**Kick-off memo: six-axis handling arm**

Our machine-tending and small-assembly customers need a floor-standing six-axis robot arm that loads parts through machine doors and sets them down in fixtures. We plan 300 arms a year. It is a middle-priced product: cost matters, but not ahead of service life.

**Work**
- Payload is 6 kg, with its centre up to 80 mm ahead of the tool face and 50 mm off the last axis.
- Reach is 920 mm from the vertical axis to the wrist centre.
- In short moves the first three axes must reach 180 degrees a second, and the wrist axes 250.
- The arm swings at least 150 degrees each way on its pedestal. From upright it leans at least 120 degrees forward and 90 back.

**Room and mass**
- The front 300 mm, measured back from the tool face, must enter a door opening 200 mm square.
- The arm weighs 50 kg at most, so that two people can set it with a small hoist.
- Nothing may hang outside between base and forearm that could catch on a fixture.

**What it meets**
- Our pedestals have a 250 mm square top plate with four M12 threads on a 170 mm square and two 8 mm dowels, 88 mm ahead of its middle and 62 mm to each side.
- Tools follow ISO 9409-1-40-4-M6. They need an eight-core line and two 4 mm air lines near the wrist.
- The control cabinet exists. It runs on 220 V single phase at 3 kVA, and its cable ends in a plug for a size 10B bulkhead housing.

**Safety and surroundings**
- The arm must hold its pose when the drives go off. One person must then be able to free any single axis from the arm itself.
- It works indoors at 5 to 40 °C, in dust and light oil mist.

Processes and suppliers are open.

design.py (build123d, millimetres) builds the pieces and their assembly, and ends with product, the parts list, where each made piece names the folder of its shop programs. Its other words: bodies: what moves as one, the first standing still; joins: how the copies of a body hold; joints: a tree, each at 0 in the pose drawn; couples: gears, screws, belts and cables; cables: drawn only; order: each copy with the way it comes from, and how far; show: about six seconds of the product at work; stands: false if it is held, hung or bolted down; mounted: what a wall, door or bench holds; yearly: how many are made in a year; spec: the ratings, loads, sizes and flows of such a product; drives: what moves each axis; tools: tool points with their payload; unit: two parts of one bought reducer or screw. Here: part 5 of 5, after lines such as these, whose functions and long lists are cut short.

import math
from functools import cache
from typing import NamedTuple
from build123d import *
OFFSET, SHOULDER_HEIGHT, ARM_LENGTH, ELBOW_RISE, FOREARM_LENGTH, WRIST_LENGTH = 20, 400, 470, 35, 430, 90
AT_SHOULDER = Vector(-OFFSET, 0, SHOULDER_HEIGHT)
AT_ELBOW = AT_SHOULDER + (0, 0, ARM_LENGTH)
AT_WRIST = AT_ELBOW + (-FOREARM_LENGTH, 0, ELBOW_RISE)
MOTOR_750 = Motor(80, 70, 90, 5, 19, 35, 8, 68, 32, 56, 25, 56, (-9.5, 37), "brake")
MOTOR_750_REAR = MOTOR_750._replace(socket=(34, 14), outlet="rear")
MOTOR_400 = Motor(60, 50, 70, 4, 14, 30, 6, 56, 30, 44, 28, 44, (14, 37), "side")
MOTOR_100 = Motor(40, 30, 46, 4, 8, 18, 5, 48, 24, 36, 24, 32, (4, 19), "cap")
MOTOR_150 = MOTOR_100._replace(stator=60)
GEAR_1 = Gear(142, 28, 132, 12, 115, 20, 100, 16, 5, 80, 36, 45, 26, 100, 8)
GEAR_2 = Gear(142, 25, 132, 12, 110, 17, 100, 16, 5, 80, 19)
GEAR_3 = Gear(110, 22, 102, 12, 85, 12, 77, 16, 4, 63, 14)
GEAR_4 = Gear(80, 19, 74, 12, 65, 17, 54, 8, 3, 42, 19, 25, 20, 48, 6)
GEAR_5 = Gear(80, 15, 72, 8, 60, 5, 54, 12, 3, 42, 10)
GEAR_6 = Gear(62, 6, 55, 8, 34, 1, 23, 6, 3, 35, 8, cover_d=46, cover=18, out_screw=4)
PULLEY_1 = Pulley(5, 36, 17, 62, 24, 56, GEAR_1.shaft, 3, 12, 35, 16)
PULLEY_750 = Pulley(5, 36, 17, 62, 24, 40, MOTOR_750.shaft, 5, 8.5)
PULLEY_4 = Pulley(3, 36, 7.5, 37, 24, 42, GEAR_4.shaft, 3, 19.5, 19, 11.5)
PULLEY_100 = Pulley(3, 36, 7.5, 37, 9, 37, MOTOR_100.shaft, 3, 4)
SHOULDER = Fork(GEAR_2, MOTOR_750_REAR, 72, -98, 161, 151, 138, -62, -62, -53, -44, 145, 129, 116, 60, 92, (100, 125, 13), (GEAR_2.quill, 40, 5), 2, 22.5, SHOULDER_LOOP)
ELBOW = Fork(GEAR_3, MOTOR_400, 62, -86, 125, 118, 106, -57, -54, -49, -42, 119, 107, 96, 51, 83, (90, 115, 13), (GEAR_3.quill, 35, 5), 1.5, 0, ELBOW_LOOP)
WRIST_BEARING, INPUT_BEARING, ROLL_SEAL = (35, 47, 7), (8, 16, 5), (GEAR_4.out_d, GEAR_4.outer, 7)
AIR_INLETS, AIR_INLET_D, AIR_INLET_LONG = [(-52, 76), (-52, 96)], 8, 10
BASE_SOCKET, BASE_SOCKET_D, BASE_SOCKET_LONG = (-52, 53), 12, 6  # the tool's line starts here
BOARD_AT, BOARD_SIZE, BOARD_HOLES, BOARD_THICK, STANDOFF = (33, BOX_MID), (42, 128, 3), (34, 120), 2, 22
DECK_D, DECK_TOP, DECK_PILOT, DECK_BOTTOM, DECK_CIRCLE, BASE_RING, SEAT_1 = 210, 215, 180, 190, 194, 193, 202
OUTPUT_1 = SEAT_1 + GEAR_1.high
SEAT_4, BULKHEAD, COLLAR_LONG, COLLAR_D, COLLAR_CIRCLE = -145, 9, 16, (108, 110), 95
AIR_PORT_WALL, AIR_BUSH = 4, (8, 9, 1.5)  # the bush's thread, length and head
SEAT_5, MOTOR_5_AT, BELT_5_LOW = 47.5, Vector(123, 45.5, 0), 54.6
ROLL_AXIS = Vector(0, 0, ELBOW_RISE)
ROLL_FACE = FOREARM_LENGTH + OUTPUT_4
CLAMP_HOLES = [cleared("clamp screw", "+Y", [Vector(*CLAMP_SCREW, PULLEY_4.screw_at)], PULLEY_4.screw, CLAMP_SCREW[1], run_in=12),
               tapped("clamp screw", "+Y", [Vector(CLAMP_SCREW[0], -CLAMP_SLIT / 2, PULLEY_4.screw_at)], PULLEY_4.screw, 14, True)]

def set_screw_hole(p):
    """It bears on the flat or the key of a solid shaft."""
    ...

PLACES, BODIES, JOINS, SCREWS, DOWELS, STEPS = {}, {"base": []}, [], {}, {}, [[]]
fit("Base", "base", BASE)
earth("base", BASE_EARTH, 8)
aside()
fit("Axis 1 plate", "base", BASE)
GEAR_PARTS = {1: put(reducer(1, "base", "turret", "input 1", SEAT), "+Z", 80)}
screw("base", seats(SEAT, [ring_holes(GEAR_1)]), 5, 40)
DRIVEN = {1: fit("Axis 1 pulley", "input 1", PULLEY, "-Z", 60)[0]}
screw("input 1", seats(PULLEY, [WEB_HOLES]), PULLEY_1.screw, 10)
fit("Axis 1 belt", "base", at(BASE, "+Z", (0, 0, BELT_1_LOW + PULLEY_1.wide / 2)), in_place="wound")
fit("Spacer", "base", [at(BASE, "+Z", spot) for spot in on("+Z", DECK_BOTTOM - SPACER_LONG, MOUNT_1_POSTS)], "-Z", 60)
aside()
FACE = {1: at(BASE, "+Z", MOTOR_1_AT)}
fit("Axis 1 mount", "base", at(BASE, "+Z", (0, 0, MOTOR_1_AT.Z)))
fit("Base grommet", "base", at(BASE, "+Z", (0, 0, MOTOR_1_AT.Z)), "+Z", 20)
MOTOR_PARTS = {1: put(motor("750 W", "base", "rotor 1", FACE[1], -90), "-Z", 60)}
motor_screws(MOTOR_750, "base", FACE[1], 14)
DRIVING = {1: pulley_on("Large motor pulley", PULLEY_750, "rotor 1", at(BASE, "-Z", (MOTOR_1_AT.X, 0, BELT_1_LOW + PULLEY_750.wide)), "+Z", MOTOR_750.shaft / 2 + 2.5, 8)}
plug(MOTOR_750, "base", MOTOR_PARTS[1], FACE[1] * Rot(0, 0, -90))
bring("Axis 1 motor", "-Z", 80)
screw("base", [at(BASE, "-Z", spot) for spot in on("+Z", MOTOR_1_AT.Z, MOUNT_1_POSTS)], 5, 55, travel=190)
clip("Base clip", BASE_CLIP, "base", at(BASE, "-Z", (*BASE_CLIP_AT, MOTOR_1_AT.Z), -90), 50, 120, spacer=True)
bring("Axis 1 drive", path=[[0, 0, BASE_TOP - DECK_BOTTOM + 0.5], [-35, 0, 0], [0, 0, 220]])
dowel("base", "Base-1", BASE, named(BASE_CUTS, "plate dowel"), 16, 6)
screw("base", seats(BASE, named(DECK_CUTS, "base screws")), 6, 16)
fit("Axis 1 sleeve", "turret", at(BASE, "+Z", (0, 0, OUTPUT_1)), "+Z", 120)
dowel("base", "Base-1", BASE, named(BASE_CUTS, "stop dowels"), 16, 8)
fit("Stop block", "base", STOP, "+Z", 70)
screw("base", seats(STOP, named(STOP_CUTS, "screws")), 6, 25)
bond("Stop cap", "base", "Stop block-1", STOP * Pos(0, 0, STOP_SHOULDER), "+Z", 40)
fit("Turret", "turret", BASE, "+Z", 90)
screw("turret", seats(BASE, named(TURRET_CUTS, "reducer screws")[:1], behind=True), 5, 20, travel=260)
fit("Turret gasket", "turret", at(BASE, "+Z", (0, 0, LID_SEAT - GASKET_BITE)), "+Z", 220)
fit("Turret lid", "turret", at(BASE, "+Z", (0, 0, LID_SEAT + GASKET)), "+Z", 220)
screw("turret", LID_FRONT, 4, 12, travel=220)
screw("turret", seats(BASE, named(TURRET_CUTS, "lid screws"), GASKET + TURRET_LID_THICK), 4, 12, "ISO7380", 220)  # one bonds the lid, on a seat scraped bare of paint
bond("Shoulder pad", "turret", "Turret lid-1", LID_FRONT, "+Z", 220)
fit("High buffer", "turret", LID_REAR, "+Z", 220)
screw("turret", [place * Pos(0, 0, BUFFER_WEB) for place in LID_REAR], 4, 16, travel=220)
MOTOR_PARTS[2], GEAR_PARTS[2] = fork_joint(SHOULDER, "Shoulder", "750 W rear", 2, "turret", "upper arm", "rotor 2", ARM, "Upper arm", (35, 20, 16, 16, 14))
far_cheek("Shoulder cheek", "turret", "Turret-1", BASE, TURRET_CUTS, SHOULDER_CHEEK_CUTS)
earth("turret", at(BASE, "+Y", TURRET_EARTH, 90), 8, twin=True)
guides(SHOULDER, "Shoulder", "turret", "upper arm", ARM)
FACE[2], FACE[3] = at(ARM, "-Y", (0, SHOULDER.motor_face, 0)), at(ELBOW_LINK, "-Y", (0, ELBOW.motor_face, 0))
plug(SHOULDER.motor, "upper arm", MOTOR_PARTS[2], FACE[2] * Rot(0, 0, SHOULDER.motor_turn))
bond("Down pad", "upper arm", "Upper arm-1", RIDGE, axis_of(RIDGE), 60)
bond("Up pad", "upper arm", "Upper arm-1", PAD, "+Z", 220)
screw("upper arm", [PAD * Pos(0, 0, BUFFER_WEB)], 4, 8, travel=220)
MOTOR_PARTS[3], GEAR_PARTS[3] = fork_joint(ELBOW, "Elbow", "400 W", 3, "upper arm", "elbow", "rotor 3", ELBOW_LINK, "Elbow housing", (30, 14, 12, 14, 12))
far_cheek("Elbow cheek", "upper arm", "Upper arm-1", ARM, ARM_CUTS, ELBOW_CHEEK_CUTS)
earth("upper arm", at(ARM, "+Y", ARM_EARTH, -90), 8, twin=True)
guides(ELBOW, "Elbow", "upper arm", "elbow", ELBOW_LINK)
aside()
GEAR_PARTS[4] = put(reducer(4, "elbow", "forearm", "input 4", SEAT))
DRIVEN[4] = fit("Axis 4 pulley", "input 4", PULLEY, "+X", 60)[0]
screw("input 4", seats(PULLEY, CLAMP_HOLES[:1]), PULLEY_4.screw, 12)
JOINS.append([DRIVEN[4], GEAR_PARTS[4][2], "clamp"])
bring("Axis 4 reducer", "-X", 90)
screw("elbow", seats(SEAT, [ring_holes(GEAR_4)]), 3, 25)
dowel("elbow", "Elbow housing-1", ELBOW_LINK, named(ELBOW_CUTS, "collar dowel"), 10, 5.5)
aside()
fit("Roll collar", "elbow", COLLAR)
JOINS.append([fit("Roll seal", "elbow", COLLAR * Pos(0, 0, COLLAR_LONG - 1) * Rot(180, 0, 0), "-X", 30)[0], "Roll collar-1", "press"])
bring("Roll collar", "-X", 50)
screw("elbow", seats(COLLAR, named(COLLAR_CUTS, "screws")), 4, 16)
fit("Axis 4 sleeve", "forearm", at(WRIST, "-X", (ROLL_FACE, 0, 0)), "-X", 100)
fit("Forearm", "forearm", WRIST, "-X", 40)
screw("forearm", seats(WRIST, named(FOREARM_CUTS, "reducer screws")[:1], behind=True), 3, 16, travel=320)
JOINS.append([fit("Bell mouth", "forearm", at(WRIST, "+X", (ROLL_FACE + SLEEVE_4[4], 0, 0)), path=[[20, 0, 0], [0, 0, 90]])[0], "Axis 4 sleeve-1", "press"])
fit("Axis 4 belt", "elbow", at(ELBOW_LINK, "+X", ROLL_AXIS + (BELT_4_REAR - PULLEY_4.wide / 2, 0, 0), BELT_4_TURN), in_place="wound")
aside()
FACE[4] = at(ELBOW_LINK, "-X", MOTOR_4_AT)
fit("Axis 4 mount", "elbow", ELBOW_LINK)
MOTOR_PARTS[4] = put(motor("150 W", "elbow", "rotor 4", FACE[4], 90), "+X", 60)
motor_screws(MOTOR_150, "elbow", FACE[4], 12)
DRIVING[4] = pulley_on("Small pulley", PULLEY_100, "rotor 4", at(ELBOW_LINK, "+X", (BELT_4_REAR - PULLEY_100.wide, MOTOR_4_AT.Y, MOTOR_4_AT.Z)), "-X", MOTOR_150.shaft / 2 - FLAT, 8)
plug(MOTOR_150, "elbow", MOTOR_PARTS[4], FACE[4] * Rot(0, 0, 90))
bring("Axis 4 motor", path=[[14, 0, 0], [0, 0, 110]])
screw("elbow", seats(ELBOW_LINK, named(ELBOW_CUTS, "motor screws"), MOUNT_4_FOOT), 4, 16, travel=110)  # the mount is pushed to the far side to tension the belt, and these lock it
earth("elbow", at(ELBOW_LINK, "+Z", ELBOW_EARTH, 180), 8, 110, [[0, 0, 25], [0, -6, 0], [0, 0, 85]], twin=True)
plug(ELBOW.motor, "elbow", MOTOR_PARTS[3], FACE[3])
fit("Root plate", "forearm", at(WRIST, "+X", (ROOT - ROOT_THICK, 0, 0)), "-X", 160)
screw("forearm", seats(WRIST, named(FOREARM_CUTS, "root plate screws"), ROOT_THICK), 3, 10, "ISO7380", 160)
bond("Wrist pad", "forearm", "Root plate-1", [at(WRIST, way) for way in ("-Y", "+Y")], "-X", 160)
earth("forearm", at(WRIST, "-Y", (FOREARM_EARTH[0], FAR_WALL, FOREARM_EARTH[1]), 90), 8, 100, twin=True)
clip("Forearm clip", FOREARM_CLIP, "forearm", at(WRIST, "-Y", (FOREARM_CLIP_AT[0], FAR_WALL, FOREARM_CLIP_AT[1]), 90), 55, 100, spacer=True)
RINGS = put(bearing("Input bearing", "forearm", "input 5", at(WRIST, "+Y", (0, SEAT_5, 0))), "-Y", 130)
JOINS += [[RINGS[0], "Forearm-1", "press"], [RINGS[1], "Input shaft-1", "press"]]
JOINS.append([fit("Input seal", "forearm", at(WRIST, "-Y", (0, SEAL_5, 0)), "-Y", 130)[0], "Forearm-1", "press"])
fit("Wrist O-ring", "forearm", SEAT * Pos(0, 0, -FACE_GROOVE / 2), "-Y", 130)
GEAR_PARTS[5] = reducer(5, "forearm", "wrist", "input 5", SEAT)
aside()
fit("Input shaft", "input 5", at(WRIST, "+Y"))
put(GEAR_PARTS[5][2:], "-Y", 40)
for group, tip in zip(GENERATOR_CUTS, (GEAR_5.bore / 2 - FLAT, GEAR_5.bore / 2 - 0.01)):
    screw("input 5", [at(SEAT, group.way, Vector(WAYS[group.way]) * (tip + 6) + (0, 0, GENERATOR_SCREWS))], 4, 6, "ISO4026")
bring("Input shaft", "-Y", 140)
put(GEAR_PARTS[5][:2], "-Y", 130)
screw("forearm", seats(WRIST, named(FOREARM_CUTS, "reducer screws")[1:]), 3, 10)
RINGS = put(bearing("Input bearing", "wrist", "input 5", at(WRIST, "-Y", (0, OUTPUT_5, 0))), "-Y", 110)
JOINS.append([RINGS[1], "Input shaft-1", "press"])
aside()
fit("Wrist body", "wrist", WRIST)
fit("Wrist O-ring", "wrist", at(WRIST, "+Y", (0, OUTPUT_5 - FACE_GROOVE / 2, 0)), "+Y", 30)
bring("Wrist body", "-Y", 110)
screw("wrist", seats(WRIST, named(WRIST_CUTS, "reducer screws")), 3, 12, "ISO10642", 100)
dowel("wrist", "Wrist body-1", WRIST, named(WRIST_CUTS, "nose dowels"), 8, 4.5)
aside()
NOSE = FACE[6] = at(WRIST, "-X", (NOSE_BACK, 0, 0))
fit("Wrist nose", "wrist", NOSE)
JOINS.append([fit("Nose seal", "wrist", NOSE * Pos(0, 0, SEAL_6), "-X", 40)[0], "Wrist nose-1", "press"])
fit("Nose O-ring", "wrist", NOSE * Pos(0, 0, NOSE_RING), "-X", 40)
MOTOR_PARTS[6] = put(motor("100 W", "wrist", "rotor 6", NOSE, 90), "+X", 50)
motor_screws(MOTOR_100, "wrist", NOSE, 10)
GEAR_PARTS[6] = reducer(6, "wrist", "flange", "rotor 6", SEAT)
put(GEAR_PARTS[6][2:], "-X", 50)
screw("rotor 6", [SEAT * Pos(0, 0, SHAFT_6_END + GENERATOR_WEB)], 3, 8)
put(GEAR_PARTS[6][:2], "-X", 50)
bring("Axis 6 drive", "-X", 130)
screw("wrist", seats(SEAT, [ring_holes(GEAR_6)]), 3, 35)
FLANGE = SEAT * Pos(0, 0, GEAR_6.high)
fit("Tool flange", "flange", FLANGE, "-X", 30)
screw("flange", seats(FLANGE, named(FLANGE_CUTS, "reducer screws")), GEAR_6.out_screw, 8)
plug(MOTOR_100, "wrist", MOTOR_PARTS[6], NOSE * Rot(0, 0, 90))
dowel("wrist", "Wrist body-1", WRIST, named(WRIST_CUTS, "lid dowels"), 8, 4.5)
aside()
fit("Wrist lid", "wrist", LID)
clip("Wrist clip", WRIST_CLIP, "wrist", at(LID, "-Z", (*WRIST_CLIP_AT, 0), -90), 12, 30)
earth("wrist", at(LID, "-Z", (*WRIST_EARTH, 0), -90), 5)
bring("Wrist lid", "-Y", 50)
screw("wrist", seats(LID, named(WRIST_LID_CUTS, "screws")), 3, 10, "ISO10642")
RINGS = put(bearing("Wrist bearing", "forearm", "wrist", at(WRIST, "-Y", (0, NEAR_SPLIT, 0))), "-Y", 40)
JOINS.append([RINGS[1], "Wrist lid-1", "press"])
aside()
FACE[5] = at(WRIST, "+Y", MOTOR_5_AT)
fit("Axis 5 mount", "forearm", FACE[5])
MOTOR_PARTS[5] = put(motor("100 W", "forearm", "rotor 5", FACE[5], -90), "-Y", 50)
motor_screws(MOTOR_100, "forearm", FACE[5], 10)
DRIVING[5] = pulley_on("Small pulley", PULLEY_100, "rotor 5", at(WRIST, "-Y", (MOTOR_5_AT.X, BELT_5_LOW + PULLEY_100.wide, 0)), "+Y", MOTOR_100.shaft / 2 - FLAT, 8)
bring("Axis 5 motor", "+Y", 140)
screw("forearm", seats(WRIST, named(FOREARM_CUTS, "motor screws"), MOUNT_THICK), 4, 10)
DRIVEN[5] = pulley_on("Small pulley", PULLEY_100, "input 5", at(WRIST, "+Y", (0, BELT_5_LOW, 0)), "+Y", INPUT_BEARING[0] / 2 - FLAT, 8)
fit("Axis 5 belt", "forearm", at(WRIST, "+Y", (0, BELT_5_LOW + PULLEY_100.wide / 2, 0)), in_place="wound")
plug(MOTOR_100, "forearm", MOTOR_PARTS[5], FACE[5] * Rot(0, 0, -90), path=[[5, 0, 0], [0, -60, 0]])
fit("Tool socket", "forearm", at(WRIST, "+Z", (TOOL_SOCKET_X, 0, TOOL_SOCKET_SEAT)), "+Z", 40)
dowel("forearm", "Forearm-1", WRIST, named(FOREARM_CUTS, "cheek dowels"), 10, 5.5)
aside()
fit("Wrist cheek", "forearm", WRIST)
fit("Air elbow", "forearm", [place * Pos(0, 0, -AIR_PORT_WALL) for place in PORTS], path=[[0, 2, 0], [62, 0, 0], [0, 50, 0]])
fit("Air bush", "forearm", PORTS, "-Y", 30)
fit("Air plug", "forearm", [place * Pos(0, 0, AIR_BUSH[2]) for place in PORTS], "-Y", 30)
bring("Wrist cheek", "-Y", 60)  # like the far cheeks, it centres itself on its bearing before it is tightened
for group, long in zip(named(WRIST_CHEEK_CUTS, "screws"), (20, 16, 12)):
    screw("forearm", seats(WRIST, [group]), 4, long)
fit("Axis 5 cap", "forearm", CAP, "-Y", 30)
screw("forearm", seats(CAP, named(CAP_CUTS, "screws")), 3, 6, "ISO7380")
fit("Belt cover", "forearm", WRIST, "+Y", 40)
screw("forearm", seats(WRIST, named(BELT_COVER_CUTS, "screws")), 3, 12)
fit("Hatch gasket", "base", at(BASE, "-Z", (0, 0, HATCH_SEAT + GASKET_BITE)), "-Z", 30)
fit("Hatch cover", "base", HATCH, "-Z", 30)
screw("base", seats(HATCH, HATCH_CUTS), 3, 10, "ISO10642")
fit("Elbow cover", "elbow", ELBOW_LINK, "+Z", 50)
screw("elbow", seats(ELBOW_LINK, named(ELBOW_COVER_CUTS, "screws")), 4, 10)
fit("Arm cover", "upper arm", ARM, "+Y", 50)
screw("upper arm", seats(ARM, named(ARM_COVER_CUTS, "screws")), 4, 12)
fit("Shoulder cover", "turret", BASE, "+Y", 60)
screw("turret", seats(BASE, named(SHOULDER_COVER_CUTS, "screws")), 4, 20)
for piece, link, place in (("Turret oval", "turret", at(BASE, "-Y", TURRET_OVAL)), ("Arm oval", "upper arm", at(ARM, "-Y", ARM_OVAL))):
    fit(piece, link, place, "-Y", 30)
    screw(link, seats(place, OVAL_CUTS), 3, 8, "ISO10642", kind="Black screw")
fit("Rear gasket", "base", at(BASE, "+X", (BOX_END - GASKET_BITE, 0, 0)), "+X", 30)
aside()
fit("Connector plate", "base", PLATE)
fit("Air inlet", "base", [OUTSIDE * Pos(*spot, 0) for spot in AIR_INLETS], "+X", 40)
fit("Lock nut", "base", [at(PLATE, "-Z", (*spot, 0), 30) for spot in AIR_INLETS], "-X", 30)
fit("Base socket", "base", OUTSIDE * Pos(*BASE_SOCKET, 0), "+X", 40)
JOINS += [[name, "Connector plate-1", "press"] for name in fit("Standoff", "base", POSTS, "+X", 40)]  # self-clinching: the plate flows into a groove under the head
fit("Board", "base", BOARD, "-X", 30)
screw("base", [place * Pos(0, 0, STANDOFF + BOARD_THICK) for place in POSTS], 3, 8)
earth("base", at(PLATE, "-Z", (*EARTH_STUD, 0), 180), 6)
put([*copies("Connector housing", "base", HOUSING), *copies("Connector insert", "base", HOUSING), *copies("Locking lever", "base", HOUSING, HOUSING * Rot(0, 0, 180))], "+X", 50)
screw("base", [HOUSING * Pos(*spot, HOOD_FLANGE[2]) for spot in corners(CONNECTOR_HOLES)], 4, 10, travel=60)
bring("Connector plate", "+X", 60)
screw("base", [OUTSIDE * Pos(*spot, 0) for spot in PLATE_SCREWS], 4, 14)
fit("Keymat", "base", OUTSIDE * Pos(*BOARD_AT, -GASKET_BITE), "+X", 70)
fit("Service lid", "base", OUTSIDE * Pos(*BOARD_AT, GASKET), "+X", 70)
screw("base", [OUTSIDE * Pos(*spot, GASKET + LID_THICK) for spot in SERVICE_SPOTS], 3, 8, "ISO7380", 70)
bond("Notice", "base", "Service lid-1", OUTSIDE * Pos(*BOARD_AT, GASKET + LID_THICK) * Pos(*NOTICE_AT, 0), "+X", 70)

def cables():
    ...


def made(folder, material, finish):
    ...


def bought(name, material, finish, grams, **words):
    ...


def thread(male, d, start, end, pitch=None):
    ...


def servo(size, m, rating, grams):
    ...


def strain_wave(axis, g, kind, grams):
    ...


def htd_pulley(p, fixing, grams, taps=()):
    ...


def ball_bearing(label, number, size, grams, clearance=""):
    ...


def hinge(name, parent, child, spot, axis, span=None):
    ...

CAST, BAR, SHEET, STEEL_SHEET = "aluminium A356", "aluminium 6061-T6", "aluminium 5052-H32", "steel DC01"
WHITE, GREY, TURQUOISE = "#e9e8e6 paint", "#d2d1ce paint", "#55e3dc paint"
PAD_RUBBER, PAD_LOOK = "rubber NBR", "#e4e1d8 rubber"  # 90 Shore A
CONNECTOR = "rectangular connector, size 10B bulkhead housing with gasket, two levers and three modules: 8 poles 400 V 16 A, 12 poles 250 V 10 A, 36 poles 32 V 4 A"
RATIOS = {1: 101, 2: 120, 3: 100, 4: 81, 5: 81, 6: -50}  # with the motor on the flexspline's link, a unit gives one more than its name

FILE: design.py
# Motor torque x ratio x efficiency: 0.53 with the sealed hollow unit of axis 1 and its belt, 0.58 to 0.67 on axes 2, 3 and 5; on axis 6 the reducer is the limit.
# Axis 4: (0.48 x 0.95 for the belt - 0.25 N m of seal drag) x 81 x 0.85 = 14 N m
#   Its motor then loses 27 W, brake coil included. The aluminium mount passes 0.7 W/K to the housing, across both bolted faces, and the skin 0.2: 30 K over the elbow
RATINGS = {1: (127, 300, 220), 2: (178, 330, 200), 3: (85, 150, 250), 4: (13.5, 40, 330), 5: (15, 40, 330), 6: (5.4, 18, 550)}  # N m rated and peak, degrees a second

product = {
    "name": "Six-axis handling arm, 6 kg, 920 mm",
    "yearly": 300,
    "pieces": {
        "Base": made("base", CAST, GREY),
        "Hatch cover": made("hatch_cover", SHEET, GREY),
        "Hatch gasket": made("hatch_gasket", "rubber NBR", "black rubber"),
        "Axis 1 plate": made("axis_1_plate", BAR, "anodised aluminium"),
        "Axis 1 mount": made("axis_1_mount", STEEL_SHEET, "zinc steel"),
        "Spacer": made("spacer", BAR, "aluminium"),
        "Axis 1 sleeve": made("axis_1_sleeve", "acetal (POM)", "white plastic"),
        "Stop block": made("stop_block", "structural steel S355", GREY),
        "Stop cap": made("stop_cap", PAD_RUBBER, PAD_LOOK),
        "Connector plate": made("connector_plate", SHEET, GREY),
        "Rear gasket": made("rear_gasket", "rubber NBR", "black rubber"),
        "Service lid": made("service_lid", SHEET, GREY),
        "Keymat": made("keymat", "silicone", "clear"),
        "Board": made("board", "FR4", "green"),
        "Turret": made("turret", CAST, TURQUOISE),
        "Turret lid": made("turret_lid", SHEET, TURQUOISE),
        "Turret gasket": made("turret_gasket", "rubber NBR", "black rubber"),
        "Shoulder pad": made("shoulder_pad", PAD_RUBBER, PAD_LOOK),
        "Shoulder cheek": made("shoulder_cheek", CAST, TURQUOISE),
        "Shoulder cover": made("shoulder_cover", CAST, TURQUOISE),
        "Shoulder tray": made("shoulder_tray", "PA12", "black plastic"),
        "Shoulder horn": made("shoulder_horn", "PA12", "black plastic"),
        "Elbow tray": made("elbow_tray", "PA12", "black plastic"),
        "Elbow horn": made("elbow_horn", "PA12", "black plastic"),
        "Upper arm": made("upper_arm", CAST, WHITE),
        "Shoulder adapter": made("shoulder_adapter", BAR, "anodised aluminium"),
        "Shoulder trunnion": made("shoulder_trunnion", BAR, "anodised aluminium"),
        "Elbow cheek": made("elbow_cheek", CAST, WHITE),
        "Arm cover": made("arm_cover", CAST, WHITE),
        "Elbow housing": made("elbow_housing", CAST, TURQUOISE),
        "Elbow cover": made("elbow_cover", CAST, TURQUOISE),
        "Elbow adapter": made("elbow_adapter", BAR, "anodised aluminium"),
        "Elbow trunnion": made("elbow_trunnion", BAR, "anodised aluminium"),
        "Axis 4 mount": made("axis_4_mount", BAR, "aluminium"),
        "Bell mouth": made("bell_mouth", "brass C360", "brass"),
        "Axis 4 sleeve": made("axis_4_sleeve", "free-cutting steel 11SMnPb30", "zinc steel"),
        "Roll collar": made("roll_collar", BAR, WHITE),
        "Forearm": made("forearm", CAST, WHITE),
        "Root plate": made("root_plate", SHEET, WHITE),
        "Wrist pad": made("wrist_pad", PAD_RUBBER, PAD_LOOK),
        "Wrist cheek": made("wrist_cheek", CAST, WHITE),
        "Belt cover": made("belt_cover", CAST, WHITE),
        "Axis 5 cap": made("axis_5_cap", BAR, WHITE),
        "Axis 5 mount": made("axis_5_mount", STEEL_SHEET, "zinc steel"),
        "Input shaft": made("input_shaft", "steel C45", "steel"),
        "Wrist body": made("wrist_body", BAR, WHITE),
        "Wrist lid": made("wrist_lid", BAR, WHITE),
        "Wrist nose": made("wrist_nose", BAR, WHITE),
        "Tool flange": made("tool_flange", "steel C45", "blackened steel"),
        "Turret oval": made("oval_plate", SHEET, TURQUOISE),
        "Arm oval": made("oval_plate", SHEET, GREY),
        **servo("750 W", MOTOR_750, "2.39 N m 4.4 A", (1450, 500, 650, 100)),
        **servo("750 W rear", MOTOR_750_REAR, "2.39 N m 4.4 A", (1450, 500, 650, 100)),
        **servo("400 W", MOTOR_400, "1.27 N m 2.6 A", (850, 260, 370, 70)),
        **servo("150 W", MOTOR_150, "0.48 N m 1.5 A", (390, 90, 150, 30)),
        **servo("100 W", MOTOR_100, "0.32 N m 1.0 A", (300, 70, 150, 30)),
        **strain_wave(1, GEAR_1, "hollow unit size 32, 100:1", (1400, 1200, 500)),
        **strain_wave(2, GEAR_2, "hat unit size 32 with keyed quill input, 120:1", (1100, 1100, 300)),
        **strain_wave(3, GEAR_3, "hat unit size 25 with keyed quill input, 100:1", (550, 550, 150)),
        **strain_wave(4, GEAR_4, "hollow unit size 17, 80:1", (310, 300, 110)),
        **strain_wave(5, GEAR_5, "flat unit size 17, 80:1", (200, 180, 50)),
        **strain_wave(6, GEAR_6, "cup unit size 14, 50:1", (170, 70, 35)),
        **ball_bearing("Shoulder bearing", 6820, SHOULDER.bearing, 310, " C3"),
        **ball_bearing("Elbow bearing", 6818, ELBOW.bearing, 280, " C3"),
        **ball_bearing("Wrist bearing", 6807, WRIST_BEARING, 28, " C3"),
        **ball_bearing("Input bearing", 688, INPUT_BEARING, 4, " C3"),
        "Axis 1 pulley": htd_pulley(PULLEY_1, "six holes in its web", 52),
        "Large motor pulley": htd_pulley(PULLEY_750, "keyway and set screw", 120, set_screw_hole(PULLEY_750)),
        "Axis 4 pulley": htd_pulley(PULLEY_4, "clamping hub", 49, CLAMP_HOLES[1]),
        "Small pulley": htd_pulley(PULLEY_100, "set screw", 20, set_screw_hole(PULLEY_100)),
        "Axis 1 belt": bought("timing belt HTD 310-5M-15", "rubber CR", "black rubber", 18),
        "Axis 4 belt": bought("timing belt HTD 180-3M-6", "rubber CR", "black rubber", 3),
        "Axis 5 belt": bought("timing belt HTD 354-3M-6", "rubber CR", "black rubber", 6),
        "Shoulder O-ring": {"bought": "ORING 110x2", "material": "rubber NBR"},
        "Elbow O-ring": {"bought": "ORING 85x1.5", "material": "rubber NBR"},
        "Wrist O-ring": {"bought": "ORING 44x1.5", "material": "rubber NBR"},
        "Nose O-ring": {"bought": "ORING 46x1.5", "material": "rubber NBR"},
        "Shoulder shaft seal": bought("radial shaft seal 30 x 40 x 5", "rubber NBR", "black rubber", 5),
        "Elbow shaft seal": bought("radial shaft seal 25 x 35 x 5", "rubber NBR", "black rubber", 4),
        "Roll seal": bought("radial shaft seal 65 x 80 x 7", "rubber NBR", "black rubber", 20),
        "Input seal": bought("radial shaft seal 10 x 19 x 3", "rubber NBR", "black rubber", 1),
        "Nose seal": bought("radial shaft seal 12 x 19 x 3", "rubber NBR", "black rubber", 1),
        "High buffer": bought("polyurethane stop buffer 16 x 20 with moulded-in steel bush", "TPU", PAD_LOOK, 5),
        "Down pad": bought("polyurethane stop pad 40 x 22 x 12", "TPU", PAD_LOOK, 13),
        "Up pad": bought("polyurethane stop block 20 x 18 x 25 with moulded-in steel bush", "TPU", PAD_LOOK, 12),
        "Base grommet": bought("split grommet 27 x 36", "rubber NBR", "black rubber", 6),
        "Base clip": bought("screw-on cable clip 26 x 13 with latch and foam liner", "PA6", "black plastic", 3),
        "Forearm clip": bought("screw-on cable clip 12 x 12 with latch", "PA6", "black plastic", 2),
        "Wrist clip": bought("screw-on cable clip 15 x 2.2 with latch and foam liner", "PA6", "black plastic", 1),
        **{f"{label} cable tie": bought("cable tie 3.6 x 140", "PA6", "black plastic", 0.6, flexible=True) for label in ("Shoulder", "Elbow")},
        "Round plug": bought("keyed round power plug, 7-pole, 250 V 15 A", "PBT-GF30 V0", "black plastic", 9),
        "Round encoder plug": bought("keyed encoder plug with oblong nose, 7-pole, 30 V 1 A", "PBT-GF30 V0", "#55585c plastic", 7),
        "Bent plug": bought("keyed round power plug with right-angle outlet, 7-pole, 250 V 15 A", "PBT-GF30 V0", "black plastic", 10),
        "Bent encoder plug": bought("keyed encoder plug with oblong nose and right-angle outlet, 7-pole, 30 V 1 A", "PBT-GF30 V0", "#55585c plastic", 8),
        "Angle plug": bought("keyed angle power plug, 6-pole, 250 V 5 A", "PBT-GF30 V0", "black plastic", 2),
        "Angle encoder plug": bought("keyed angle encoder plug, 7-pole, 30 V 1 A", "PBT-GF30 V0", "#55585c plastic", 2),
        "Connector housing": bought(CONNECTOR, "aluminium A380", "#a6aabd paint", 110),
        "Connector insert": bought(CONNECTOR, "PC V0", "#8e9096 plastic", 90),
        "Locking lever": bought(CONNECTOR, "PC", "#b4b8cc plastic", 15),
        "Tool socket": bought("round panel socket M16, 8-pole, 60 V 2 A", "brass", "#77756f paint", 25, threads=[thread(True, 16, (0, 0, 0), (0, 0, -13))]),
        "Base socket": bought("round panel socket M12 x 1, 8-pole, 30 V 2 A", "brass", "#77756f paint", 12, threads=[thread(True, BASE_SOCKET_D, (0, 0, 0), (0, 0, -BASE_SOCKET_LONG))]),
        "Air inlet": bought("push-in bulkhead fitting M8 with sealing ring, for 4 mm tube, 10 bar", "brass", "nickel", 12, threads=[thread(True, AIR_INLET_D, (0, 0, 0), (0, 0, -AIR_INLET_LONG))]),
        "Lock nut": {"bought": f"ISO4035 M{AIR_INLET_D}"},
        "Air elbow": bought("elbow fitting M8 x 1 female for 4 mm tube, 10 bar", "brass", "nickel", 10, threads=[thread(False, AIR_BUSH[0], (0, 0, 0), (0, 0, -8.5), 1)]),
        "Air bush": bought("reducing bush M8 x 1 to M5 with sealant, 10 bar", "brass", "black paint", 3,
                           threads=[thread(True, AIR_BUSH[0], (0, 0, 0), (0, 0, -AIR_BUSH[1]), 1), thread(False, 5, (0, 0, AIR_BUSH[2]), (0, 0, AIR_BUSH[2] - 6.5))]),
        "Air plug": bought("blanking plug M5 with sealant", "brass", "black paint", 0.7, threads=[thread(True, 5, (0, 0, 0), (0, 0, -5))]),
        "Earth lug": bought("ring terminal M4, 2.5 mm2", "copper", "tin", 1),
        "Twin earth lug": bought("ring terminal DIN 46234 4-6, M4, 2.5 to 6 mm2", "copper", "tin", 1.5),
        "Toothed washer": bought("serrated lock washer DIN 6798 A, M4", "steel", "zinc steel", 0.12),
        "Standoff": {"bought": f"STANDOFF M3x{STANDOFF}"},
        "Notice": bought("self-adhesive aluminium notice 21 x 110 x 0.5, printed: Prop the link first, it can drop. Someone caught and no time: a second person holds it up", "aluminium 5052-H32", "#f3c518 paint", 3),
        **{piece: {"bought": f"{standard} M{d}x{long}", "finish": "blackened steel" if "Black" in piece else "zinc steel"} for piece, (standard, d, long) in SCREWS.items()},
        **{piece: {"bought": f"ISO2338 {d}x{long}"} for piece, (d, long) in DOWELS.items()}},
    "bodies": BODIES,
    "joins": JOINS,
    "joints": [
        hinge("axis 1", "base", "turret", (0, 0, OUTPUT_1), "+Z", [-170, 170]),
        hinge("axis 2", "turret", "upper arm", AT_SHOULDER, "+Y", [-135, 100]),
        hinge("axis 3", "upper arm", "elbow", AT_ELBOW, "+Y", [-60, 190]),
        hinge("axis 4", "elbow", "forearm", AT_WRIST + (ROLL_FACE, 0, 0), "-X", [-200, 200]),
        hinge("axis 5", "forearm", "wrist", AT_WRIST, "+Y", [-120, 120]),
        hinge("axis 6", "wrist", "flange", FLANGE.position, "-X", [-360, 360]),
        hinge("input 1", "base", "input 1", (0, 0, SEAT_1), "+Z"),
        hinge("rotor 1", "base", "rotor 1", FACE[1].position, "+Z"),
        hinge("rotor 2", "upper arm", "rotor 2", FACE[2].position, "+Y"),
        hinge("rotor 3", "elbow", "rotor 3", FACE[3].position, "+Y"),
        hinge("input 4", "elbow", "input 4", AT_ELBOW + ROLL_AXIS + (SEAT_4, 0, 0), "-X"),
        hinge("rotor 4", "elbow", "rotor 4", FACE[4].position, "-X"),
        hinge("input 5", "forearm", "input 5", AT_WRIST + (0, SEAT_5, 0), "+Y"),
        hinge("rotor 5", "forearm", "rotor 5", FACE[5].position, "+Y"),
        hinge("rotor 6", "wrist", "rotor 6", FACE[6].position, "-X")],
    "couples": [
        *({"follows": f"{'input' if k in DRIVEN else 'rotor'} {k}", "drive": f"axis {k}", "ratio": ratio, "between": [GEAR_PARTS[k][2], GEAR_PARTS[k][0 if k in (2, 3) else 1]], "unit": True}
          for k, ratio in RATIOS.items()),
        *({"follows": f"rotor {k}", "drive": f"input {k}", "between": [DRIVING[k], DRIVEN[k]], "belt": f"Axis {k} belt-1"} for k in DRIVEN)],
    "drives": [{"joint": f"axis {k}", "by": [MOTOR_PARTS[k][0], MOTOR_PARTS[k][3]], "rated": rated, "peak": peak, "speed": speed, "brake": True} for k, (rated, peak, speed) in RATINGS.items()],
    "tools": [{"on": "Tool flange-1", "at": list(AT_WRIST - (WRIST_LENGTH, 0, 0)), "payload_kg": 6}],
    # Rails, all from the cabinet (220 V single phase, 3 kVA) through the connector's 56 poles and its earth contact:
    #   motor phases, 200 V from one servo amplifier an axis: 4.4 A rated and 13 A peak on axes 1 and 2, 2.6 and 8 A on axis 3, 1.5 and 4.5 A on axis 4,
    #     1 and 3 A on axes 5 and 6. The cabinet holds the fuses, and each amplifier trips on its motor's overload
    #   brakes, 24 V, 0.4 A each on axes 1 to 3 and 0.3 A on axes 4 to 6, from the amplifiers' brake outputs; auxiliary 24 V 2.5 A to the board
    #   encoders, one 5 V 1 A supply for all six, and an RS-485 pair from each to its amplifier; 3.6 V back-up from the board's lithium cell
    #   tool, 24 V 2 A and six signals, from the cabinet's inputs and outputs through the round socket beside the connector
    # Poles. 16 A module: the 6 phases of axes 1 and 2, and 2 spare. 10 A module: the 12 phases of axes 3 to 6. 36-pole module: 12 RS-485, 2 for the 5 V,
    #   6 shields, 6 brake lines, 1 auxiliary 24 V, 1 common return of brakes and board (2.1 A), 8 spare. Shared lines branch at crimp splices behind the insert.
    # Orange cable to each motor: three phases and earth (0.5 mm2 on axes 1 to 3, else 0.2) and the brake pair. Green: its shielded encoder line.
    # Grey: from the base socket to the tool socket. Blue: two 4 mm air tubes. Black: brake lines and battery line between connector and board.
    # Green and yellow: earth, 2.5 mm2 to studs on connector plate, base and shoulder cheek, then 1.5 mm2 from stud to stud on upper arm, elbow, forearm and wrist.
    # The stop buttons are on cabinet and pendant: their two-channel chain cuts the amplifiers' torque and the brake outputs, so that all brakes close.
    #   The board clamps each brake line with a two-way suppressor, so that the coil's current dies fast.
    #   Its auxiliary 24 V is live only with the cabinet's key switch at "release", which locks the drives off, and no stop button pressed.
    "cables": cables(),

    "order": STEPS[0],
    "show": [
        {"move": {"axis 1": 55, "axis 2": -45, "axis 3": 5, "axis 5": -50, "axis 6": 60}, "seconds": 1.3},
        {"move": {"axis 2": -62, "axis 3": 12, "axis 5": -40}, "seconds": 0.6},
        {"move": {"axis 2": -15, "axis 3": 25, "axis 5": -20}, "seconds": 0.8},
        {"move": {"axis 1": -15, "axis 4": 110, "axis 5": 65, "axis 6": -180}, "seconds": 1.2},
        {"move": {"axis 1": -70, "axis 2": -55, "axis 3": 10, "axis 4": 0, "axis 5": -45, "axis 6": 200}, "seconds": 1.4},
        {"move": {f"axis {k}": 0 for k in RATINGS}, "seconds": 1.2}],
    "stands": False,
    "mounted": ["Base-1"],
    "spec": {"grams": 40000, "size": [None, None, 983], "mates": [["Tool flange-1", "PCD 40"], ["Base-1", "holes 170"]]},
}
